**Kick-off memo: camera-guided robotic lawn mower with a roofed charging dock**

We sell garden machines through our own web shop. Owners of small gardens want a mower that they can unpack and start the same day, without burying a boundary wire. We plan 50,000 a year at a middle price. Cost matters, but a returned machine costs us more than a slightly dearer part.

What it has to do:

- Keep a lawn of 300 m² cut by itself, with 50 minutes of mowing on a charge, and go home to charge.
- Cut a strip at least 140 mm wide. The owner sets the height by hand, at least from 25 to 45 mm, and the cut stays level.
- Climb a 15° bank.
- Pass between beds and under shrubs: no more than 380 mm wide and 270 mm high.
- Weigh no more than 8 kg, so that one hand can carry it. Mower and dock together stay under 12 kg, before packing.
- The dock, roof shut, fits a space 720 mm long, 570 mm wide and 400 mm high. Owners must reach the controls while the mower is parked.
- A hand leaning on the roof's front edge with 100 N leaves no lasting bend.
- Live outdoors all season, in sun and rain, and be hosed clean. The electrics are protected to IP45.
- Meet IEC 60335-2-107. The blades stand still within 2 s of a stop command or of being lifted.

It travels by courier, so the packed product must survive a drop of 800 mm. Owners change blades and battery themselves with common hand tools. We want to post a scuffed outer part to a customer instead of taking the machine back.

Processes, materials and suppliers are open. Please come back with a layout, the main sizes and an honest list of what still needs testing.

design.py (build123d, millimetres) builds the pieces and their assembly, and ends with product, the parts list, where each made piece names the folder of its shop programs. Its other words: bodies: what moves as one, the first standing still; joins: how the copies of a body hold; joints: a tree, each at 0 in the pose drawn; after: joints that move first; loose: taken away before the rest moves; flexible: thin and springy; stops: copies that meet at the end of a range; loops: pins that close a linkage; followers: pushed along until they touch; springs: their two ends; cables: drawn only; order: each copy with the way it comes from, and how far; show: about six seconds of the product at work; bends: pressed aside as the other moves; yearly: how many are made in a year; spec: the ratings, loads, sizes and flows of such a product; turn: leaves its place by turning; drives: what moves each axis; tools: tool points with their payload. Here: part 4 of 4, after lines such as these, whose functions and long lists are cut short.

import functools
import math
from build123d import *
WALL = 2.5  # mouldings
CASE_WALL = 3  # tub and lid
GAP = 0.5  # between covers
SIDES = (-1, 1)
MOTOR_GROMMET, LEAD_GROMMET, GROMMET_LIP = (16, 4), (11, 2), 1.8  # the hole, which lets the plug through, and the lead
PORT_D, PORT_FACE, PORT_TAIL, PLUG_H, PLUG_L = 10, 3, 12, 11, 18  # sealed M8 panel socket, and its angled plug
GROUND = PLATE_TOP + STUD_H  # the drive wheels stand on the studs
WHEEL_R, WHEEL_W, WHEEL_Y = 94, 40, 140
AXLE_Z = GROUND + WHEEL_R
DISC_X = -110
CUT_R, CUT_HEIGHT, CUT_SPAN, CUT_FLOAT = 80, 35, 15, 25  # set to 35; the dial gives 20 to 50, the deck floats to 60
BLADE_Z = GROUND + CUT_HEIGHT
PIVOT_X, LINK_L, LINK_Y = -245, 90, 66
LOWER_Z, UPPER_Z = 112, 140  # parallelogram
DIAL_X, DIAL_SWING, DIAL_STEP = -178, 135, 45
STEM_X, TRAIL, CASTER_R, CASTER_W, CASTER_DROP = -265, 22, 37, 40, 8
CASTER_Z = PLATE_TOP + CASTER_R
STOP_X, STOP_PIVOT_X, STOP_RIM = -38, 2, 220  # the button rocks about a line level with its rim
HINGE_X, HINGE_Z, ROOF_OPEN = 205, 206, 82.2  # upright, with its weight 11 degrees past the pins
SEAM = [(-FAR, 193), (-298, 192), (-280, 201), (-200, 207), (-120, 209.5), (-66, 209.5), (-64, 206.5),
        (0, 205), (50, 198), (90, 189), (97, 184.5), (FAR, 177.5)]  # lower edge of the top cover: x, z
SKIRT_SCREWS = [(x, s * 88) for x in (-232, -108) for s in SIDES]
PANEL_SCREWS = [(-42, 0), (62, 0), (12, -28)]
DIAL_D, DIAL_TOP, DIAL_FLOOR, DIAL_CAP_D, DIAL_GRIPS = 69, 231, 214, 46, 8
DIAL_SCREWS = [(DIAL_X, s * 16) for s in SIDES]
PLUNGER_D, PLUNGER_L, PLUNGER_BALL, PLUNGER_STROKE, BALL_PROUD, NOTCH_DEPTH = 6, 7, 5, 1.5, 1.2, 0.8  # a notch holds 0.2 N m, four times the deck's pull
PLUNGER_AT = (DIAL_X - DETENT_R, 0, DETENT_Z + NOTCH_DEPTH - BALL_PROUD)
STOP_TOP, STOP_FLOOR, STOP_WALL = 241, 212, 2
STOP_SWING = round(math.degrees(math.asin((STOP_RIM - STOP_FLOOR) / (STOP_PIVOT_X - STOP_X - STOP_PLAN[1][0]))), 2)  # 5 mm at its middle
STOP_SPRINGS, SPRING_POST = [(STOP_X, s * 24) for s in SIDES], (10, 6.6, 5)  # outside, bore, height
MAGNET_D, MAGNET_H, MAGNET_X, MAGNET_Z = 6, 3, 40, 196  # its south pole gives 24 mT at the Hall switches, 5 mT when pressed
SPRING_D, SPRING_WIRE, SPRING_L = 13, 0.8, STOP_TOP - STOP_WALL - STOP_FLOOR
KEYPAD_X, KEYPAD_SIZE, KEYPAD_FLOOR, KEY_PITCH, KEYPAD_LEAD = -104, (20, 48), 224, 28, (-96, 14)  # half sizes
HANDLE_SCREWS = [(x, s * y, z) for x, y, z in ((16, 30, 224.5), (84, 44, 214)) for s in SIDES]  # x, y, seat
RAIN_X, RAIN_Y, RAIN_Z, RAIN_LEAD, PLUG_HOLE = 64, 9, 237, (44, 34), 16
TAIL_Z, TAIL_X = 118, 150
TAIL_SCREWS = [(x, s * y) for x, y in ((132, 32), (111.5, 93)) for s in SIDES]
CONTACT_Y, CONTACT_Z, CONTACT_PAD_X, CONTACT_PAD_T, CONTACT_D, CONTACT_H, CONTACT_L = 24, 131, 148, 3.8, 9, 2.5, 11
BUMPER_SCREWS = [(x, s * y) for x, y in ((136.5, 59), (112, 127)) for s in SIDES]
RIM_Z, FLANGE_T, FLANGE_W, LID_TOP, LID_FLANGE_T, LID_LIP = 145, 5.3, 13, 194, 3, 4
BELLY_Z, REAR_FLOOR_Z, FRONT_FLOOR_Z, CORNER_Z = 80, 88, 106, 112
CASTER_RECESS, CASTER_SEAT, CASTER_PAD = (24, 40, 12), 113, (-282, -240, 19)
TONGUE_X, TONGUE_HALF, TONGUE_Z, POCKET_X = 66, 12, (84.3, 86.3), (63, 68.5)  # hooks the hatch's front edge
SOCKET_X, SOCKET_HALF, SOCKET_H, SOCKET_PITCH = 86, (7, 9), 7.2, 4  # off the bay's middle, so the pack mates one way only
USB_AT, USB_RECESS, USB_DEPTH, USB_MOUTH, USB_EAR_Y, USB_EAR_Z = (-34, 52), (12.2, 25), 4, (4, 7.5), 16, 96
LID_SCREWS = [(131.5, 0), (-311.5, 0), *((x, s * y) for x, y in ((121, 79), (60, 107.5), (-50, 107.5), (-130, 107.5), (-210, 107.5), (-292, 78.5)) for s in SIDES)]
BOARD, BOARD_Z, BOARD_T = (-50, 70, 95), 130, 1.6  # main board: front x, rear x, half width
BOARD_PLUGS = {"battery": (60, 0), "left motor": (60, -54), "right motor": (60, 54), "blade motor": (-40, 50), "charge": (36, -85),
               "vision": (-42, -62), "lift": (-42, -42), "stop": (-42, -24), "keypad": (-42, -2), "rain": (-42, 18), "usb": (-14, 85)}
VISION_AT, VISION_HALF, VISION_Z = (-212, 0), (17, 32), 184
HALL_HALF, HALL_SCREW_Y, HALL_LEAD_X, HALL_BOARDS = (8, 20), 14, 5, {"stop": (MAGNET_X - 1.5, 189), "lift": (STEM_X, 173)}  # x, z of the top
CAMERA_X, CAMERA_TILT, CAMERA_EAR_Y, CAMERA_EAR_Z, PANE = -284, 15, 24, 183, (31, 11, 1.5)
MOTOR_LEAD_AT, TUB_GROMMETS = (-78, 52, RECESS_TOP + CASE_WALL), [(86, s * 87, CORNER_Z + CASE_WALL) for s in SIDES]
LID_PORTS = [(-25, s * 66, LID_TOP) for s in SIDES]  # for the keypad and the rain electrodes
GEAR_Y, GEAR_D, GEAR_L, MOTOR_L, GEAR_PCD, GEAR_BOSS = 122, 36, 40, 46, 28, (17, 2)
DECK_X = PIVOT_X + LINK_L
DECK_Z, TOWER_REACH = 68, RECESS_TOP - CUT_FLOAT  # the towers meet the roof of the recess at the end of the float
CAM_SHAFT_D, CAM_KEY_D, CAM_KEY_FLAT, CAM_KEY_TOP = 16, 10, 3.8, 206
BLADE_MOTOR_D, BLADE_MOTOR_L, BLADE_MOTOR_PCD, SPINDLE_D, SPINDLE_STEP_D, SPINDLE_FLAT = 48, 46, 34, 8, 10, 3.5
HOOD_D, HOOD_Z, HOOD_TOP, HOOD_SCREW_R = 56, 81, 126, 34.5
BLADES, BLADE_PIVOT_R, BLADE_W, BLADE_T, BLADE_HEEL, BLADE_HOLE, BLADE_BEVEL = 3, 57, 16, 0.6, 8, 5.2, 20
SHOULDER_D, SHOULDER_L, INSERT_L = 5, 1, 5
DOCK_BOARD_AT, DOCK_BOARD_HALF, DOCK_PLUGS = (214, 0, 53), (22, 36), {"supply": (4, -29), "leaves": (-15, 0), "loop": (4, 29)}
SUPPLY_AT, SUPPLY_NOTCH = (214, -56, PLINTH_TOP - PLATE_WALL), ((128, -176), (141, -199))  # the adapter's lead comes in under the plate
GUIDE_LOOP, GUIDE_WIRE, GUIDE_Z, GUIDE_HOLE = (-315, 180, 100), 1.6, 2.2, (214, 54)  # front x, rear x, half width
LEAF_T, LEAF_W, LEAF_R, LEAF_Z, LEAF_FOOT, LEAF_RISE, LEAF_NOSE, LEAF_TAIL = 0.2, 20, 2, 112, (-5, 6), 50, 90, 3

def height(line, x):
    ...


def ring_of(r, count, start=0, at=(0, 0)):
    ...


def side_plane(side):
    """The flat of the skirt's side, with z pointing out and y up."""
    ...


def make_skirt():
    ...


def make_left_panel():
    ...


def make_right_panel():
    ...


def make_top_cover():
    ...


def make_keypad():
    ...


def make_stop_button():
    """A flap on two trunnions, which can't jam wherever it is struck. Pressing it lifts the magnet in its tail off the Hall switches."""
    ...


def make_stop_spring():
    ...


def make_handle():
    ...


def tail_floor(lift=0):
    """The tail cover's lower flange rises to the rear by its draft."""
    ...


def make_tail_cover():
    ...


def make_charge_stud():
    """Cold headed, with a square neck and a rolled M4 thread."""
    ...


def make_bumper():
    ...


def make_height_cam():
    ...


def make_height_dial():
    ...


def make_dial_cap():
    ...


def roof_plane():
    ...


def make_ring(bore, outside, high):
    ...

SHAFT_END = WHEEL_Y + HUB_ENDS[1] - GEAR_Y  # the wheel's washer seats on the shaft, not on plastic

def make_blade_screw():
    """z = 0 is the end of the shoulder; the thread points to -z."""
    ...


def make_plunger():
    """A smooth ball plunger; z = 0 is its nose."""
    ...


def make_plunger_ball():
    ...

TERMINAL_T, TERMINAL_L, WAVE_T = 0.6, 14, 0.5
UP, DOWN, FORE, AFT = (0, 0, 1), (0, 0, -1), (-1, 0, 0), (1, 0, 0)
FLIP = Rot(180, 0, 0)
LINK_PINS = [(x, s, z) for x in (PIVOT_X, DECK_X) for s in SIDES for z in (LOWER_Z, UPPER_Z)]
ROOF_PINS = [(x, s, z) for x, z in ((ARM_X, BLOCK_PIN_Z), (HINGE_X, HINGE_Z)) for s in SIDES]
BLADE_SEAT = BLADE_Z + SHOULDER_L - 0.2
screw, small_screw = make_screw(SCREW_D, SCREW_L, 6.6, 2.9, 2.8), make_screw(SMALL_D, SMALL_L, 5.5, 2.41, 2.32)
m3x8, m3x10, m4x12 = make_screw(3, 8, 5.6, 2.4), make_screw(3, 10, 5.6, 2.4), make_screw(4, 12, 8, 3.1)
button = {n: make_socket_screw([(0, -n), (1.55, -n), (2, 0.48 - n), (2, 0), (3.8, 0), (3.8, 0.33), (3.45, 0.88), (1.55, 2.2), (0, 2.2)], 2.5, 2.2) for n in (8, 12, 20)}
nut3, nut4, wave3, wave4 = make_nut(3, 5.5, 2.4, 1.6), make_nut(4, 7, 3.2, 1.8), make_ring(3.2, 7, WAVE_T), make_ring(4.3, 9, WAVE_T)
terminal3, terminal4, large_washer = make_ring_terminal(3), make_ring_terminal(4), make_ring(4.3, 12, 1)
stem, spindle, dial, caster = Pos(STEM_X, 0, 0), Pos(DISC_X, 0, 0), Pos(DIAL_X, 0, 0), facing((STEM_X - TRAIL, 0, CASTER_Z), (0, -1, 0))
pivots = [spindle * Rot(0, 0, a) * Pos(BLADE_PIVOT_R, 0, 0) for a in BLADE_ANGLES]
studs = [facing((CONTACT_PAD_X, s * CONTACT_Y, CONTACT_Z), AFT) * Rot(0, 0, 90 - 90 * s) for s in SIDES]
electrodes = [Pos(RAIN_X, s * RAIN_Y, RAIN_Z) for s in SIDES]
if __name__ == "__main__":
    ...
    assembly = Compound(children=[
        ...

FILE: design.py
        *[place * Pos(0, 0, BLADE_SEAT) * FLIP * make_blade_screw() for place in pivots],  # Blade screw, thread lock

        dial * make_height_cam(),  # Height cam
        dial * make_height_dial(),  # Height dial
        dial * Pos(0, 0, CAM_KEY_TOP + WALL) * screw,  # Dial screw
        dial * make_dial_cap(),  # Dial cap
        Pos(PLUNGER_AT) * make_plunger(),  # Detent
        Pos(PLUNGER_AT) * Pos(0, 0, BALL_PROUD - PLUNGER_BALL / 2) * make_plunger_ball(),  # Detent ball

        Location() * make_skirt(),  # Skirt
        *[Pos(*at, LID_TOP + WALL) * screw for at in SKIRT_SCREWS],  # Skirt screw
        Location(side_plane(-1)) * make_left_panel(),  # Left panel
        Location(side_plane(1)) * make_right_panel(),  # Right panel
        *[Location(side_plane(s)) * Pos(-s * u, v, -WALL) * FLIP * screw for s in SIDES for u, v in PANEL_SCREWS],  # Panel screw
        Location() * make_top_cover(),  # Top cover
        *[Pos(*at, DIAL_FLOOR) * screw for at in DIAL_SCREWS],  # Well screw
        Pos(KEYPAD_X, 0, KEYPAD_FLOOR) * make_keypad(),  # Keypad
        Location() * make_stop_button(),  # Stop button
        Pos(MAGNET_X, 0, MAGNET_Z) * make_ring(0, MAGNET_D, MAGNET_H),  # Stop magnet
        *[Pos(*at, STOP_FLOOR) * make_stop_spring() for at in STOP_SPRINGS],  # Stop spring
        Location() * make_handle(),  # Handle
        *[Pos(x, y, z + WALL) * screw for x, y, z in HANDLE_SCREWS],  # Handle screw
        *[place * m3x10 for place in electrodes],  # Rain electrode
        *[place * Pos(0, 0, -WALL) * FLIP * terminal3 for place in electrodes],  # Rain terminal
        *[place * Pos(0, 0, -WALL - TERMINAL_T) * FLIP * wave3 for place in electrodes],  # Rain washer
        *[place * Pos(0, 0, -WALL - TERMINAL_T - WAVE_T) * FLIP * nut3 for place in electrodes],  # Rain nut
        Location() * make_tail_cover(),  # Tail cover
        *[Pos(x, y, height(SEAM, x - 3) - GAP) * screw for x, y in TAIL_SCREWS],  # Tail screw
        *[place * make_charge_stud() for place in studs],  # Charge stud
        *[place * Pos(0, 0, -CONTACT_PAD_T) * FLIP * terminal4 for place in studs],  # Stud terminal
        *[place * Pos(0, 0, -CONTACT_PAD_T - TERMINAL_T) * FLIP * wave4 for place in studs],  # Stud washer
        *[place * Pos(0, 0, -CONTACT_PAD_T - TERMINAL_T - WAVE_T) * FLIP * nut4 for place in studs],  # Stud nut
        Location() * make_bumper(),  # Bumper
        *[Pos(*at, TAIL_Z - WALL) * FLIP * button[12] for at in BUMPER_SCREWS],  # Bumper screw
        *[Pos(x, y, height(tail_floor(WALL), x + 3)) * nut4 for x, y in BUMPER_SCREWS],  # Bumper nut
    ])


# ================================================================ product
def copies(name, first, last=None):
    """Copies 1 to first of a piece, or first to last."""
    return [f"{name}-{n}" for n in (range(first, last + 1) if last else range(1, first + 1))]


def one(*names, n=1):
    return [f"{name}-{n}" for name in names]


def put(names, way, travel=40):
    return {"put": [names] if isinstance(names, str) else names, "from": list(way), "travel": travel}


def group(name, first, steps, way, travel):
    """Built aside on its first piece, then put in."""
    return [{"group": name, "steps": [{"put": [first]}, *steps]}, put("@" + name, way, travel)]


def made(folder, material, finish, **more):
    return {"folder": folder, "material": material, "finish": finish, **more}


def tapped(d, pitch, places, z0, z1, male=False):
    return [{"male": male, "d": d, "pitch": pitch, "from": [*at, z0], "to": [*at, z1]} for at in places]


def hinge(name, on, moves, at, axis, **more):
    return {"name": name, "type": "hinge", "on": on, "moves": moves, "at": list(at), "axis": list(axis), **more}


def cable(d, colour, body, *points):
    """A lead through points (x, y, z), each on the body or on the one that it names."""
    spots = [Vector(p[:3]) for p in points]
    ways = [(spots[min(i + 1, len(spots) - 1)] - spot).normalized() + (spot - spots[i - 1]).normalized() if 0 < i < len(spots) - 1 else
            spots[max(i, 1)] - spots[max(i, 1) - 1] for i, spot in enumerate(spots)]
    return {"d": d, "finish": colour + " plastic", "through": [[(*p, body)[3], list(p[:3]), [round(v, 3) for v in way.normalized()]] for p, way in zip(points, ways)]}


def plug(name, dy=0):
    """The last two points of a lead: down into its socket on the main board."""
    x, y = BOARD_PLUGS[name]
    return (x, y + dy, BOARD_Z + 14), (x, y + dy, BOARD_Z + BOARD_T)


def dock_plug(name, dx, dy):
    """The same on the dock's board."""
    (x, y), (x0, _, z) = DOCK_PLUGS[name], DOCK_BOARD_AT
    return (x0 + x + dx, y + dy, z + 14), (x0 + x + dx, y + dy, z + BOARD_T)


def port_end(n, dy=0):
    """Where a lead enters its plug on the lid."""
    x, y, z = LID_PORTS[n]
    return x - PLUG_L, y + dy, z + PORT_FACE + PLUG_H


def guide_path():
    """The guide wire's way round the notches under the plate."""
    front, rear, half = GUIDE_LOOP
    side = [(rear, half - 22), (rear, half - 14), (rear - 14, half), (rear - 24, half), (front + 14, half), (front + 10, half), (front, half - 10), (front, half - 14)]
    return [(x, y, GUIDE_Z) for x, y in [(rear, 10), *((x, -y) for x, y in side), *side[:1:-1]]] + [(rear + 2, half - 14, GUIDE_Z)]


def drive_steps(n, side):
    out, inward = (0, side, 0), (0, -side, 0)
    return [*group(f"drive {n}", f"Motor mount-{n}", [
        put(one("Gearbox ring", "Pilot ring", n=n), inward), put(one("Gearmotor", "Gearmotor shaft", n=n), inward, 50), put(copies("Gearbox screw, thread lock", 4 * n - 3, 4 * n), out), put(f"Shaft seal-{n}", out),
        put(f"Mount ring-{n}", inward, 80)], out, 90), put(copies("Mount screw", 4 * n - 3, 4 * n), out)]


def tyre_step(name):
    return {"put": [name], "in_place": "poured"}  # injection moulded over its wheel in a second tool


def terminal_steps(kind, way):
    return [put(copies(f"{kind} {piece}", 2), way) for piece in ("terminal", "washer", "nut")]


def wheel_steps(n, side):
    out = (0, side, 0)
    return [*group(f"wheel {n}", f"Wheel-{n}", [tyre_step(f"Tyre-{n}")], out, 60),
            *(put(name, out) for name in one("Wheel washer", "Wheel screw, thread lock", "Wheel cover", n=n)), put(copies("Cover screw", 3 * n - 2, 3 * n), out), put(f"Wheel cap-{n}", out)]


def pin_steps(kind, pins, numbers):
    return [*(put(f"{kind} pin-{n}", (0, pins[n - 1][1], 0), 45) for n in numbers), put([f"{kind} clip-{n}" for n in numbers], FORE, 10)]


BLACK, DARK, GREY, STAINLESS = "#17181b plastic", "#2e3034 plastic", "#7d858f plastic", "stainless steel"
GEARMOTOR = "brushless planetary gear motor 36 mm, 18 V 12 W, 139:1, with Hall sensors, shaft 10 with hexagon 8"
BLADE_MOTOR = "brushless motor 48 mm, 18 V 40 W, 3000 rpm, sealed, with Hall sensors, shaft 10 stepped to 8"
PLUNGER = "press-in ball plunger 6 x 7, ball 5, stroke 1.5, stainless, 7 to 13 N"
LINK_DOWN, LINK_UP = (round(math.degrees(math.asin(rise / LINK_L)), 2) for rise in (-CUT_SPAN, CUT_FLOAT))
RUN, VEER = 720, 50
ROLL, STEER = round(math.degrees(RUN / WHEEL_R)), round(VEER * WHEEL_Y / WHEEL_R)
OUTSIDE = {"travel.slide": RUN}
WHEELS = (("left wheel", 1, -1), ("right wheel", 2, 1))
DOCK_CORES = ((-1, "red"), (1, "black"))
HALL_CORES = ((-1.5, "red"), (-0.5, "yellow"), (0.5, "green"), (1.5, "black"))

product = {
    "name": "Camera-guided robotic lawn mower with roofed dock",
    "yearly": 50000,
    "pieces": {
        "Dock plate": made("dock_plate", "PP", DARK), "Tower": made("tower", "ASA", DARK), "Contact head": made("contact_head", "ASA", DARK),
        "Contact leaf": made("contact_leaf", "stainless spring steel 301", "nickel", flexible=True), "Roof arm": made("roof_arm", "structural steel S355", "#2e3034 paint"),
        "Crossbar": made("crossbar", "PA6-GF30", DARK), "Hinge block": made("hinge_block", "PA6-GF30", DARK),
        "Hinge pin": made("hinge_pin", "cold-heading steel C10C", "blackened steel"),  # its black is a zinc-flake coat
        "Roof rail": made("roof_rail", "structural steel S355", "#2e3034 paint"), "Roof": made("roof", "ASA", "#3c4352 plastic"),
        "Tub": made("tub", "PC-ABS", DARK), "Lid": made("lid", "PC-ABS", DARK), "Hatch": made("hatch", "ABS", DARK), "USB cap": made("usb_cap", "TPE", BLACK),
        "Hatch gasket": made("hatch_gasket", "foam", BLACK), "Chimney gasket": made("chimney_gasket", "foam", BLACK), "Battery pad": made("battery_pad", "foam", BLACK),
        "Main board": made("main_board", "FR4", "green plastic"), "Hall board": made("hall_board", "FR4", "green plastic"), "Dock board": made("dock_board", "FR4", "green plastic"),
        "Heat plate": made("heat_plate", "aluminium 1050-H14", "aluminium"), "Stem bush": made("stem_bush", "acetal (POM)", "#c9c2a8 plastic"),
        "Motor mount": made("motor_mount", "PA6-GF30", GREY), "Wheel": made("wheel", "PP-GF30", DARK), "Tyre": made("tyre", "TPE", "#26282c plastic"),
        "Wheel cover": made("wheel_cover", "ASA", GREY), "Wheel cap": made("wheel_cap", "ASA", GREY),
        "Caster rod": made("caster_rod", "stainless steel 304", STAINLESS), "Caster collar": made("caster_collar", "stainless steel 303", STAINLESS),
        "Caster wheel": made("caster_wheel", "PP", DARK), "Caster tyre": made("caster_tyre", "TPE", "#26282c plastic"), "Stem boot": made("stem_boot", "TPE", BLACK),
        "Pivot bracket": made("pivot_bracket", "PA6-GF30", DARK), "Lower link": made("lower_link", "PA6-GF30", DARK), "Upper link": made("upper_link", "PA6-GF30", DARK),
        "Link pin": made("link_pin", "stainless steel 304", STAINLESS), "Deck carrier": made("deck_carrier", "PP-GF30", DARK), "Motor hood": made("motor_hood", "PP-GF30", DARK),
        "Guard": made("guard", "PP-GF30", DARK), "Disc hub": made("disc_hub", "aluminium 6061-T6", "aluminium"), "Blade disc": made("blade_disc", "PA6-GF30", DARK),
        "Blade": made("blade", "stainless steel 420", STAINLESS), "Height cam": made("height_cam", "acetal (POM)", BLACK),
        "Height dial": made("height_dial", "ASA", "#2040c0 plastic"), "Dial cap": made("dial_cap", "ASA", "#2040c0 plastic"),
        "Skirt": made("skirt", "ASA", DARK), "Left panel": made("left_panel", "ASA", GREY), "Right panel": made("right_panel", "ASA", GREY),
        "Top cover": made("top_cover", "ASA", BLACK), "Handle": made("handle", "ASA", DARK), "Tail cover": made("tail_cover", "ASA", "#8e9297 plastic"),
        "Bumper": made("bumper", "ASA", "#b5b8bb plastic"), "Stop button": made("stop_button", "ASA", "#c01820 plastic"),
        "Stop spring": made("stop_spring", "stainless steel 304", STAINLESS), "Charge stud": made("charge_stud", "brass C260", "nickel"),

        **{f"{use} screw": {"bought": "TAPPING 3.5x13"} for use in ("Head", "Lid", "Hatch", "Mount", "Bracket", "Guard", "Dial", "Skirt", "Panel", "Well", "Handle", "Tail")},
        **{f"{use} screw": {"bought": "TAPPING 2.9x9.5"} for use in ("Tower", "Dock", "USB", "Board", "Vision", "Hall", "Camera", "Cover", "Hood")},
        **{name: {"bought": size, "finish": STAINLESS} for size, names in {
            "ISO10511 M4": ["Arm nut", "Crossbar nut", "Roof nut", "Stud nut", "Bumper nut"], "ISO10511 M3": ["Leaf nut", "Rain nut"],
            "ISO7045 M3x8": ["Gearbox screw, thread lock", "Motor screw, thread lock"], "ISO7045 M3x10": ["Leaf screw", "Rain electrode"], "ISO7045 M4x12": ["Stem screw, thread lock"],
            "ISO7380 M4x8": ["Axle screw, thread lock", "Disc screw, thread lock"], "ISO7380 M4x12": ["Crossbar screw", "Wheel screw, thread lock", "Bumper screw"],
            "ISO7380 M4x20": ["Roof screw"], "ISO10642 M4x12": ["Arm screw"], "ISO4026 M4x12": ["Set screw, thread lock"], "DIN6799 4": ["Hinge clip", "Link clip"],
            "DIN137 M3": ["Leaf washer", "Rain washer"], "DIN137 M4": ["Stud washer"], "ISO7089 M5": ["Axle washer"],
            "BEARING 688-2RS": ["Bearing inner ring", "Bearing outer ring"]}.items() for name in names},
        "Blade insert": {"bought": "INSERT M4x5"}, "Mount ring": {"bought": "ORING 42x2"}, "Gearbox ring": {"bought": "ORING 33x1.5"}, "Pilot ring": {"bought": "ORING 19x1.5"},
        "Stop magnet": {"bought": "MAGNET 6x3"},
        **{f"{use} socket": {"bought": f"sealed panel socket M8, {poles} poles, 30 V 3 A, IP67, with sealing ring and lead", "material": "brass C360", "finish": "nickel", "grams": 6,
                             "threads": tapped(PORT_D, 0.75, [(0, 0)], 0, -PORT_TAIL, male=True)} for use, poles in (("Supply", 3), ("Keypad", 4), ("Rain", 3))},
        **{f"{use} nut": {"bought": "panel nut M10 x 0.75, 12 across flats", "material": "brass C360", "finish": "nickel", "threads": tapped(PORT_D, 0.75, [(0, 0)], 0, 2.5)} for use in ("Supply", "Socket")},
        **{f"{use} plug": {"bought": f"sealed push-in plug M8, {poles} poles, angled, IP67, moulded onto its lead", "finish": BLACK, "grams": 4} for use, poles in (("Keypad", 4), ("Rain", 3))},
        "Collar pin": {"bought": "slotted spring pin ISO 8752 2 x 14, heavy duty, stainless", "material": "stainless spring steel 301", "finish": STAINLESS, "flexible": True},
        "Heat pad": {"bought": "thermal gap pad 26 x 40 x 1.5, 3 W/mK, self-adhesive", "material": "silicone", "finish": "#8fa3c0 plastic"},
        **{name: {"bought": "large washer ISO7093 M4, 12 x 1", "material": "stainless steel 304", "finish": STAINLESS} for name in ("Wheel washer", "Stem washer")},
        **{name: {"bought": f"crimp ring terminal M{d}, bare, 0.5-1.5 mm2", "material": "copper", "finish": "tin"} for name, d in (("Leaf terminal", 3), ("Rain terminal", 3), ("Stud terminal", 4))},
        "Blade screw, thread lock": {"bought": "shoulder screw for mower blades M4, shoulder 5 x 1", "material": "stainless steel 304", "finish": STAINLESS,
                                     "threads": tapped(4, 0.7, [(0, 0)], 0, 0.2 - INSERT_L, male=True)},
        "Gearmotor": {"bought": GEARMOTOR, "finish": "zinc steel", "grams": 425, "threads": tapped(3, 0.5, ring_of(GEAR_PCD / 2, 4, 45), 0, -7)},
        "Gearmotor shaft": {"bought": GEARMOTOR, "finish": STAINLESS, "grams": 25, "threads": tapped(4, 0.7, [(0, 0)], SHAFT_END, SHAFT_END - 12)},
        "Blade motor": {"bought": BLADE_MOTOR, "finish": "aluminium", "grams": 310, "threads": tapped(3, 0.5, ring_of(BLADE_MOTOR_PCD / 2, 4, 45), 0, 7)},
        "Blade motor shaft": {"bought": BLADE_MOTOR, "finish": STAINLESS, "grams": 20},
        "Battery": {"bought": "lithium-ion battery pack 5S1P 18650, 18 V 2 Ah, with protection board and thermistor", "finish": "#2a62b0 plastic", "grams": 280},
        "Battery socket": {"bought": "blade connector for battery packs, 3 poles, 10 A, with leads", "finish": BLACK, "grams": 6},
        "Camera": {"bought": "camera module 2 MP, 120 degree lens, 3.3 V", "finish": BLACK, "grams": 18},
        "Vision module": {"bought": "vision processor module 5 V 2 W with Wi-Fi, Bluetooth and heat spreader", "finish": "aluminium", "grams": 35},
        "Pane": {"bought": "glass window 62 x 22 x 1.5", "material": "glass", "finish": "clear"},
        "Keypad": {"bought": "sealed membrane keypad, 3 keys, self-adhesive", "finish": BLACK, "grams": 6},
        "USB socket": {"bought": "USB A panel socket with lead", "finish": BLACK, "grams": 10},
        "Breather": {"bought": "self-adhesive ePTFE vent patch 12 mm", "finish": "white plastic", "grams": 0.1},
        "Lid seal": {"bought": "silicone cord 3 mm, joined to a ring", "material": "silicone", "finish": "#c0502a plastic"},
        **{name: {"bought": f"slit sealing grommet EPDM for a hole of {hole} in a wall of {CASE_WALL} and a lead of {lead}", "material": "rubber EPDM", "finish": "black rubber"}
           for name, (hole, lead) in (("Lead grommet", LEAD_GROMMET), ("Motor grommet", MOTOR_GROMMET))},
        "Shaft seal": {"bought": "rotary shaft seal NBR 10 x 17 x 5", "material": "rubber NBR", "finish": "black rubber"},
        "Lift magnet": {"bought": "ring magnet NdFeB 10 x 4 x 3", "finish": "nickel", "grams": 1.5},
        "Detent": {"bought": PLUNGER, "finish": STAINLESS, "grams": 0.5}, "Detent ball": {"bought": PLUNGER, "finish": STAINLESS, "grams": 0.5},
        "Tube plug": {"bought": "ribbed plug for tube 30 x 10 x 2", "material": "LDPE", "finish": BLACK},
    },
    "bodies": {
        "dock": ["Dock plate-1"],
        "roof": ["Roof-1", *copies("Roof rail", 2), *copies("Roof screw", 6), *copies("Roof nut", 6)],
        "chassis": [
            *one("Tub", "Lid seal", "Lid", "Chimney gasket", "Breather", "USB socket", "USB cap", "Battery", "Battery socket", "Hatch gasket", "Hatch", "Main board", "Vision module", "Camera", "Pane",
                 "Motor grommet", "Stem boot", "Detent", "Skirt", "Left panel", "Right panel", "Top cover", "Keypad", "Handle", "Tail cover", "Bumper",
                 "Keypad socket", "Keypad plug", "Rain socket", "Rain plug", "Heat pad", "Heat plate"),
            *(copy for count, names in {
                2: ("USB screw", "Battery pad", "Hatch screw", "Hall board", "Camera screw", "Motor mount", "Mount ring", "Gearbox ring", "Gearmotor", "Shaft seal", "Stem bush", "Pivot bracket",
                    "Lead grommet", "Socket nut", "Pilot ring", "Well screw", "Stop spring", "Rain electrode", "Rain terminal", "Rain washer", "Rain nut", "Charge stud", "Stud terminal", "Stud washer", "Stud nut"),
                4: ("Board screw", "Vision screw", "Hall screw", "Bracket screw", "Link pin", "Link clip", "Skirt screw", "Handle screw", "Tail screw", "Bumper screw", "Bumper nut"),
                6: ("Panel screw",), 8: ("Mount screw", "Gearbox screw, thread lock"), len(LID_SCREWS): ("Lid screw",)}.items() for name in names for copy in copies(name, count))],
        **{name: [*one("Gearmotor shaft", "Wheel", "Tyre", "Wheel washer", "Wheel screw, thread lock", "Wheel cover", "Wheel cap", n=n), *copies("Cover screw", 3 * n - 2, 3 * n)] for name, n, _ in WHEELS},
        "caster": [*one("Caster rod", "Stem washer", "Lift magnet", "Stem screw, thread lock", "Axle washer", "Axle screw, thread lock"), *copies("Caster collar", 2), *copies("Collar pin", 2),
                   *copies("Bearing inner ring", 2)],
        "caster wheel": [*one("Caster wheel", "Caster tyre"), *copies("Bearing outer ring", 2)],
        "upper link": ["Upper link-1"], "lower link": ["Lower link-1"],
        "deck": [*one("Deck carrier", "Blade motor", "Motor hood", "Guard"), "Motor grommet-2", *copies("Motor screw, thread lock", 4), *copies("Hood screw", 3), *copies("Guard screw", 4),
                 *copies("Link pin", 5, 8), *copies("Link clip", 5, 8)],
        "disc": [*one("Blade motor shaft", "Disc hub", "Set screw, thread lock", "Blade disc"), *copies("Disc screw, thread lock", 3), *copies("Blade insert", BLADES), *copies("Blade screw, thread lock", BLADES)],
        **{f"blade {n}": [f"Blade-{n}"] for n in range(1, BLADES + 1)},
        "dial": one("Height cam", "Height dial", "Dial screw", "Dial cap"), "detent ball": ["Detent ball-1"],
        "stop button": one("Stop button", "Stop magnet"),
    },
    "joins": [
        ["Tower-1", "Dock plate-1", "snap"], ["USB cap-1", "Tub-1", "press"], ["Breather-1", "Tub-1", "glue"], ["Pane-1", "Lid-1", "glue"], ["Keypad-1", "Top cover-1", "glue"],
        ["Stop magnet-1", "Stop button-1", "glue"], ["Detent-1", "Top cover-1", "press"], ["Dial cap-1", "Height dial-1", "snap"], ["Caster tyre-1", "Caster wheel-1", "overmould"],
        ["Chimney gasket-1", "Tub-1", "glue"], ["Hatch gasket-1", "Hatch-1", "glue"], ["Stem boot-1", "Tub-1", "press"],
        ["Heat plate-1", "Lid-1", "glue"], ["Heat pad-1", "Vision module-1", "glue"], *([*one(f"{use} plug", f"{use} socket"), "press"] for use in ("Keypad", "Rain")),
        *([insert, "Blade disc-1", "press"] for insert in copies("Blade insert", BLADES)),  # knurled, and melted in with heat
        *(join for n in (1, 2) for join in (
            [*one("Tube plug", "Roof arm", n=n), "press"], [*one("Tyre", "Wheel", n=n), "overmould"], [*one("Wheel cap", "Wheel cover", n=n), "snap"],
            [*one("Shaft seal", "Motor mount", n=n), "press"], [f"Stem bush-{n}", "Tub-1", "press"], [f"Battery pad-{n}", "Tub-1", "glue"],
            [f"Collar pin-{n}", "Caster rod-1", "press"], [*one("Collar pin", "Caster collar", n=n), "press"], [f"Bearing outer ring-{n}", "Caster wheel-1", "press"])),
    ],
    "joints": [
        hinge("roof", "dock", "roof", (HINGE_X, 0, HINGE_Z), (0, 1, 0), range=[0, ROOF_OPEN], holds_by="hand"),  # its weight keeps it on either stop
        {"name": "travel", "type": "turn-slide", "on": "dock", "moves": "chassis", "at": [0, 0, GROUND], "axis": list(FORE), "about": list(UP),
         "range": {"slide": [0, RUN], "turn": [-180, 180]}, "after": OUTSIDE, "loose": True},
        *(hinge(name, "chassis", name, (0, side * WHEEL_Y, AXLE_Z), (0, -1, 0)) for name, _, side in WHEELS),
        {"name": "caster", "type": "turn-slide", "on": "chassis", "moves": "caster", "at": [STEM_X, 0, CASTER_SEAT], "axis": list(UP),
         "range": {"slide": [-CASTER_DROP, 0]}, "after": OUTSIDE},
        hinge("caster wheel", "caster", "caster wheel", (STEM_X - TRAIL, 0, CASTER_Z), (0, -1, 0)),
        hinge("dial", "chassis", "dial", (DIAL_X, 0, LID_TOP), DOWN, range=[-DIAL_SWING, DIAL_SWING], holds_by=["Detent ball-1", "Height dial-1"]),
        {"name": "detent", "type": "slide", "on": "chassis", "moves": "detent ball", "at": list(PLUNGER_AT), "axis": list(UP), "range": [-BALL_PROUD, round(PLUNGER_STROKE - BALL_PROUD, 1)]},
        hinge("upper link", "chassis", "upper link", (PIVOT_X, 0, UPPER_Z), (0, -1, 0), range=[LINK_DOWN, LINK_UP]),
        hinge("deck", "upper link", "deck", (DECK_X, 0, UPPER_Z), (0, 1, 0), range=[LINK_DOWN, LINK_UP]),
        hinge("lower link", "chassis", "lower link", (PIVOT_X, 0, LOWER_Z), (0, -1, 0), range=[LINK_DOWN, LINK_UP]),
        hinge("disc", "deck", "disc", (DISC_X, 0, DECK_Z), UP),
        *(hinge(f"blade {n}", "disc", f"blade {n}", (*at, BLADE_Z), UP) for n, at in enumerate(ring_of(BLADE_PIVOT_R, BLADES, 0, (DISC_X, 0)), 1)),
        hinge("stop button", "chassis", "stop button", (STOP_PIVOT_X, 0, STOP_RIM), (0, -1, 0), range=[0, STOP_SWING]),
    ],
    "loops": [{"between": ["lower link", "deck"], "at": [DECK_X, 0, LOWER_Z], "axis": [0, 1, 0]}],
    "followers": [{"joint": "upper link", "between": ["Upper link-1", "Height cam-1"], "toward": -1},
                  {"joint": "caster.slide", "between": ["Caster tyre-1", "Dock plate-1"], "toward": -1},
                  {"joint": "detent", "between": ["Detent ball-1", "Height dial-1"], "toward": 1}],
    "stops": [{"joint": "roof", "at": 0, "between": ["Roof rail-1", "Hinge block-1"]}, {"joint": "roof", "at": ROOF_OPEN, "between": ["Roof rail-1", "Hinge block-1"]},
              *({"joint": "dial", "at": s * DIAL_SWING, "between": ["Height dial-1", "Top cover-1"]} for s in SIDES),
              *({"joint": "stop button", "at": at, "between": ["Stop button-1", "Top cover-1"]} for at in (0, STOP_SWING)),
              {"joint": "caster.slide", "at": 0, "between": ["Caster collar-1", "Stem bush-1"]}, {"joint": "caster.slide", "at": -CASTER_DROP, "between": ["Stem washer-1", "Stem bush-2"]}],
    "springs": [{"copy": f"Stop spring-{n}", "from": ["chassis", [*at, STOP_FLOOR]], "to": ["stop button", [*at, STOP_FLOOR + SPRING_L]]} for n, at in enumerate(STOP_SPRINGS, 1)],
    "bends": [one("Contact leaf", "Charge stud", n=n) for n in (1, 2)],
    "drives": [*({"joint": name, "by": one("Gearmotor", "Gearmotor shaft", n=n), "rated": 1.5, "peak": 4, "speed": 186} for name, n, _ in WHEELS),
               {"joint": "disc", "by": one("Blade motor", "Blade motor shaft"), "rated": 0.12, "peak": 0.2, "speed": 18000}],
    "tools": [{"on": "Blade disc-1", "at": [DISC_X, 0, BLADE_Z], "payload_kg": 0}],
    # Rails
    #   21 V 1 A    adapter > supply socket > fuse and switch on the dock board > contact leaves > charge studs > charge leads > shunt, diode and switch on the main board > fuse > battery
    #   21 V 0.4 A  dock board > guide loop, in short pulses; 5 V 10 mA for the dock's controller, which makes the leaves live only while it finds the mower's 2k2 across them
    #   18 V 7.5 A  battery > battery socket and leads > fuse > main switch > three bridges: each wheel 0.6 A, 1.4 A peak; disc 2.3 A, 3.8 A peak
    #   5 V 1 A     step-down converter > vision module and camera, the motors' Hall sensors, USB socket; 3.3 V from it for the controller and the Hall boards
    # The power key or the dock closes the main switch and the controller holds it; switched off, only leakage loads the pack.
    # Each motor's lead carries three phases from its bridge and the Hall sensors that count its turns. The controller reads two phase currents of each bridge:
    # it holds them to the peak, in braking too (the disc stands in half a second), and takes a jump in a wheel's current or a jolt as a collision, and a fall in both as a lift by the handle.
    # The stop and lift Hall boards each have two switches and a lead; without its magnet or with any core broken, either reads "stop". On either signal the controller brakes,
    # and a gate takes the enable line from all three bridges a second later, whatever the controller does. A stop is latched until the start key is pressed.
    # Two coils on the main board steer the mower backwards along the middle of the dock's guide loop. Keypad and rain electrodes go to inputs, by plugs on top of the lid.
    # The leads of lid, top cover, handle, tail cover and tower have loops, so that each is wired before it is put on, and lifts far enough to be unplugged.
    # The mains adapter with its lead and angled plug, and the dock's six ground pegs, are bought and not drawn.
    # The dock's board is potted and has sealed plugs, which are not drawn either
    "cables": [
        *(cable(2, colour, "chassis", (SOCKET_X - SOCKET_HALF[0] - 2, y, 195.6), (72, y, 195.6), (64, y, 192), (60, y, 180), *plug("battery", y))
          for y, colour in ((SOCKET_PITCH, "red"), (0, "white"), (-SOCKET_PITCH, "black"))),
        *(cable(4, "black", "chassis", (0, s * (GEAR_Y - GEAR_L - MOTOR_L), AXLE_Z), (0, s * 31, AXLE_Z), (5, s * 20, AXLE_Z), (20, s * 16, 107), (44, s * 30, 110), (66, s * 52, 114),
                (80, s * 54, 121), (86, s * 54, 137), (83, s * 54, 153), (72, s * 54, 159), (62, s * 54, 153), *plug(name.replace("wheel", "motor"))) for name, _, s in WHEELS),
        cable(4, "black", "chassis", (DISC_X, 0, DECK_Z + WALL + BLADE_MOTOR_L, "deck"), (DISC_X, 0, HOOD_TOP + 3, "deck"), (-106, -8, 141, "deck"), (-90, -26, 150), (-72, -14, 150),
              (-69, 14, 150), (-73, 40, 153), (-78, 52, 167), MOTOR_LEAD_AT, (-74.5, 52, 185), (-65, 52, 188.4), (-52, 51, 183), (-43, 50, 165), *plug("blade motor")),
        *(cable(2, colour, "chassis", (142.3, s * (CONTACT_Y + TERMINAL_L), CONTACT_Z), (141, s * 48, CONTACT_Z), (137, s * 70, 132), (131, s * 94, 133), (124, s * 108, 133), (115, s * 110, 131),
                (111, s * 102, 128), (116, s * 90, 126), (127, s * 79, 125.5), (134, s * 68, 127), (128, s * 63, 131), (119, s * 74, 132), (113.5, s * 84, 127), (112.5, s * 85.5, 118),
                (111, s * 86, 104), (99, s * 87, 96), (87, s * 87, 103), (86, s * 87, 110), (86, s * 87, 119), (83, s * 85, 142), *way, *plug("charge", s * 1.25))
          for s, colour, way in ((-1, "red", [(60, -86, 160), (41, -86, 156)]), (1, "black", [(100, 62, 160), (111, 36, 166), (112, 0, 166), (111, -36, 166), (98, -60, 166), (66, -78, 164), (41, -83, 156)]))),
        cable(1, "white", "chassis", (CAMERA_X + 5, 0, 181), (-273, 0, 183), (-264, 0, 186), (-254, 0, 185), (-250, 0, 178), (-250, 0, 150), (-245, 0, 144), (-240, 0, 150), (-240, 0, 178),
              (-235, 0, 184), (VISION_AT[0] - VISION_HALF[0], 0, VISION_Z + 0.8)),
        cable(3, "black", "chassis", (VISION_AT[0] + VISION_HALF[0], -18, VISION_Z + 0.8), (-190, -19, 184.5), (-172, -38, 183), (-140, -60, 182), (-66, -62, 182), (-47, -62, 172), *plug("vision")),

        *(cable(1, colour, "chassis", (HALL_BOARDS["lift"][0] + HALL_LEAD_X, -4 * k, HALL_BOARDS["lift"][1]), (-260, -4 * k, 177), (k * 1.3 - 255, -9 - k, 181), (k - 244, k - 30, 181),
                (-226, k * 1.3 - 42, 180), (-64, k * 1.3 - 42, 180), (-47, k * 1.5 - 42, 171), *plug("lift", 1.5 * k)) for k, colour in HALL_CORES),
        *(cable(1, colour, "chassis", (HALL_BOARDS["stop"][0] + HALL_LEAD_X, 4 * k, HALL_BOARDS["stop"][1] - BOARD_T), (HALL_BOARDS["stop"][0] + HALL_LEAD_X, 4 * k, 182), (36, 3 * k - 4, 177),
                (-14, 2.5 * k - 12, 177), (-19, 2.5 * k - 13, 172.5), (-14, 2.5 * k - 14, 168), (24, 2.5 * k - 17, 168), (29, 2.5 * k - 18, 163.5), (24, 2.5 * k - 20, 159), (-34, 2.5 * k - 24, 157),
                *plug("stop", 2.5 * k)) for k, colour in HALL_CORES),
        cable(2, "white", "chassis", (*KEYPAD_LEAD, KEYPAD_FLOOR), (*KEYPAD_LEAD, 212), (-101, 13, 201), (-122, 10, 196), (-142, -4, 196), (-144, -30, 196), (-126, -46, 196), (-104, -36, 196),
              (-84, -38, 197), (-76, -54, 201), (-60, -66, LID_TOP + PORT_FACE + PLUG_H), port_end(0)),
        *(cable(2, "blue", "chassis", (RAIN_X + TERMINAL_L, s * RAIN_Y, 232.6), (85, s * RAIN_Y + 3, 232), (92 - s, 13 + 8 * s, 231), (86, 30, 230 + 1.1 * s), (62, 30, 230 + 1.1 * s),
                (48 - s, 33, 227 + s), (RAIN_LEAD[0] - 1.1 * s, RAIN_LEAD[1], 218), (43 - s, 36, 206), (36 - s, 50, 197), (10, 80 + 1.1 * s, 196), (-50, 88 + 1.1 * s, 196), (-84, 76 + 1.1 * s, 196),
                (-100 - 1.1 * s, 61, 197), (-91, 48 - 1.1 * s, 201), (-76, 56, 205 + 1.1 * s), (-62, 66 + 1.1 * s, LID_TOP + PORT_FACE + PLUG_H), port_end(1, 1.1 * s)) for s in SIDES),
        cable(2.5, "white", "chassis", (*LID_PORTS[0][:2], LID_TOP - PORT_TAIL), (*LID_PORTS[0][:2], 175), (-14, -64, 164), (30, -56, 160), (44, -42, 155), (30, -28, 152), (-6, -8, 154),
              (-32, -2, 156), *plug("keypad")),
        cable(2.5, "blue", "chassis", (*LID_PORTS[1][:2], LID_TOP - PORT_TAIL), (*LID_PORTS[1][:2], 175), (-14, 64, 164), (30, 56, 162), (44, 42, 160), (30, 26, 158), (-32, 18, 156), *plug("rain")),
        cable(2.5, "black", "chassis", (*USB_AT, BELLY_Z + USB_DEPTH + CASE_WALL + 20), (*USB_AT, 113), (-40, 58, 121), (-48.5, 65, 124), (-52.1, 70, 132), (-48.5, 75, 146), (-32, 81, 156),
              (-18, 84, 153), *plug("usb")),
        *(cable(1.6, colour, "dock", (SUPPLY_AT[0] + s * 1.25, SUPPLY_AT[1], SUPPLY_AT[2] + PORT_TAIL), (SUPPLY_AT[0] + s * 1.25, SUPPLY_AT[1], 66), (216 + s * 1.25, -42, 78),
                *dock_plug("supply", s * 1.25, 0)) for s, colour in DOCK_CORES),
        *(cable(1.6, colour, "dock", (168.4, s * CONTACT_Y, LEAF_Z + TERMINAL_L), (169.9, s * CONTACT_Y, 129.5), (173.6, s * CONTACT_Y, CONTACT_Z), (186, s * CONTACT_Y, CONTACT_Z),
                (200, s * 25, 136), (214, s * 30, 156), (226, s * 36, 140), (228, s * 34, 104), (216, s * 14, 86), (203, s * 3, 80), *dock_plug("leaves", 0, s * 2)) for s, colour in DOCK_CORES),
        cable(GUIDE_WIRE, "green", "dock", *reversed(dock_plug("loop", -1, 0)), (215, 41, 77), (GUIDE_HOLE[0] - 1, GUIDE_HOLE[1], 66), (GUIDE_HOLE[0] - 1, GUIDE_HOLE[1], 30), (204, 50, 10),
              (GUIDE_LOOP[1] + 4, 34, GUIDE_Z), *guide_path(), (196, 66, 4), (211, 57, 14), (GUIDE_HOLE[0] + 1, GUIDE_HOLE[1], 30), (GUIDE_HOLE[0] + 1, GUIDE_HOLE[1], 66), (217, 41, 77), *dock_plug("loop", 1, 0)),
    ],
    "order": [
        {"put": ["Dock plate-1"]},
        put("Supply socket-1", DOWN, 15), put("Supply nut-1", UP), put("Dock board-1", UP), put(copies("Dock screw", 4), UP),
        *group("tower", "Tower-1", [
            *group("contacts", "Contact head-1", [put(copies("Contact leaf", 2), FORE), put(copies("Leaf screw", 2), FORE), *terminal_steps("Leaf", AFT)], FORE, 40),
            put(copies("Head screw", 2), FORE)], UP, 40),
        put("Tower screw-1", AFT), put(copies("Roof arm", 2), UP), put(copies("Tube plug", 2), FORE), put(copies("Arm screw", 4), DOWN), put(copies("Arm nut", 4), UP),
        put("Crossbar-1", AFT), put(copies("Crossbar screw", 2), AFT), put(copies("Crossbar nut", 2), FORE, 15), put(copies("Hinge block", 2), UP), *pin_steps("Hinge", ROOF_PINS, (1, 2)),
        *group("roof", "Roof-1", [put(copies("Roof rail", 2), DOWN), put(copies("Roof screw", 6), roof_plane().z_dir), put(copies("Roof nut", 6), -roof_plane().z_dir)], UP, 60),
        *pin_steps("Hinge", ROOF_PINS, (3, 4)),
        *group("mower", "Tub-1", [
            put("Stem bush-1", DOWN), put("Stem bush-2", UP), put([*copies("Lead grommet", 2), "Battery socket-1"], UP), put("Breather-1", UP, 70), put(copies("Battery pad", 2), DOWN, 110),
            put("USB socket-1", UP, 70), put(copies("USB screw", 2), UP, 70), put("USB cap-1", DOWN), *(step for _, n, side in WHEELS for step in drive_steps(n, side)),
            *group("caster", "Caster rod-1", [put("Caster collar-1", UP, 60), put("Collar pin-1", (0, -1, 0), 20), put("Caster collar-2", (0, -1, 0)), put("Collar pin-2", FORE, 20)], DOWN, 80),
            *(put(name, UP) for name in one("Stem washer", "Lift magnet", "Stem screw, thread lock", "Stem boot")),
            *group("deck", "Deck carrier-1", [
                put(one("Blade motor", "Blade motor shaft"), UP), put(copies("Motor screw, thread lock", 4), DOWN), put("Motor hood-1", UP, 50), put(copies("Hood screw", 3), UP, 60), put("Motor grommet-2", UP),
                put("Disc hub-1", DOWN), put("Set screw, thread lock-1", (0, -1, 0), 20), put(one("Lower link", "Upper link"), FORE), *pin_steps("Link", LINK_PINS, (5, 6, 7, 8)),
                put(copies("Pivot bracket", 2), FORE), *pin_steps("Link", LINK_PINS, (1, 2, 3, 4))], DOWN, 110),
            put(copies("Bracket screw", 4), DOWN), put("Motor grommet-1", UP), put(one("Main board", "Vision module", "Chimney gasket", "Lid seal"), UP, 60), put(copies("Board screw", 4) + copies("Vision screw", 4), UP),
            put("Heat pad-1", UP),
            *group("lid", "Lid-1", [put("Pane-1", FORE), put(["Camera-1", "Heat plate-1", *copies("Hall board", 2)], DOWN, 60), put(copies("Camera screw", 2) + copies("Hall screw", 4), DOWN),
                                    put(one("Keypad socket", "Rain socket"), UP), put(copies("Socket nut", 2), DOWN)], UP, 60),
            put(copies("Lid screw", len(LID_SCREWS)), DOWN, 120),
            *group("caster wheel", "Caster wheel-1", [tyre_step("Caster tyre-1"),
                                                      *(put(one("Bearing inner ring", "Bearing outer ring", n=n), (0, -side, 0), 20) for _, n, side in WHEELS)], (0, -1, 0), 50),
            put("Axle washer-1", (0, -1, 0)), put("Axle screw, thread lock-1", (0, -1, 0)),
            *group("tail", "Tail cover-1", [put(copies("Charge stud", 2), AFT), *terminal_steps("Stud", FORE), put(copies("Bumper nut", 4), FORE),
                                            put("Bumper-1", DOWN), put(copies("Bumper screw", 4), DOWN, 60)], AFT, 60),
            put(copies("Tail screw", 4), UP),
            *group("skirt", "Skirt-1", [step for panel, n, side in (("Left panel-1", 1, -1), ("Right panel-1", 2, 1)) for step in (
                put(panel, side_plane(side).z_dir), put(copies("Panel screw", 3 * n - 2, 3 * n), -side_plane(side).z_dir))], UP, 170),
            put(copies("Skirt screw", 4), UP),
            {"group": "handle", "steps": [{"put": ["Handle-1"]}, put(copies("Rain electrode", 2), UP), *terminal_steps("Rain", DOWN)]},
            {"group": "cover", "steps": [{"put": ["Top cover-1"]}, put(one("Detent", "Detent ball"), UP), put("Keypad-1", UP)]},
            put(one("Keypad plug", "Rain plug"), UP, 15), put("@cover", UP, 50),  # both plugs have passed through the cover, on their long leads
            put(copies("Well screw", 2), UP), put(copies("Stop spring", 2), UP), *group("button", "Stop button-1", [put("Stop magnet-1", UP)], UP, 40), put("@handle", UP),
            put(copies("Handle screw", 4), UP), put("Height cam-1", DOWN, 150), *(put(name, UP) for name in one("Height dial", "Dial screw", "Dial cap")),
            put("Battery-1", DOWN, 110), {"group": "hatch", "steps": [{"put": ["Hatch-1"]}, put("Hatch gasket-1", UP)]},
            {"put": ["@hatch"], "path": [[POCKET_X[1] - TONGUE_X + 0.1, 0, 0], [0, 0, -30]]}, put(copies("Hatch screw", 2), DOWN),
            put("Guard-1", DOWN), put(copies("Guard screw", 4), DOWN),
            *group("disc", "Blade disc-1", [put(copies(name, BLADES), DOWN) for name in ("Blade insert", "Blade", "Blade screw, thread lock")], DOWN, 30), put(copies("Disc screw, thread lock", 3), DOWN),
            *(step for _, n, side in WHEELS for step in wheel_steps(n, side))], FORE, 600),
    ],
    "show": [
        {"move": {"roof": ROOF_OPEN, "dial": DIAL_SWING}, "seconds": 1},
        {"move": {"travel.slide": RUN, "left wheel": ROLL, "right wheel": ROLL, "caster.turn": 180, "caster wheel": -1080, "disc": 1800, "dial": -90}, "seconds": 2.5},
        {"move": {"travel.turn": VEER, "left wheel": ROLL - STEER, "right wheel": ROLL + STEER, "caster.turn": 265, "caster wheel": -1440, "disc": 2880, "roof": 0}, "seconds": 1.2},
        {"move": {"travel.turn": 0, "left wheel": ROLL, "right wheel": ROLL, "caster.turn": 95, "caster wheel": -1800, "disc": 3600, "dial": 0}, "seconds": 1},
        {"move": {"travel.slide": 0, "left wheel": 0, "right wheel": 0, "caster.turn": 0, "caster wheel": -2880}, "seconds": 2},
    ],
    "spec": {"grams": 6700 + 5000, "volts": 18, "watts": 35, "ip": 45, "run_hours": 0.83},
}
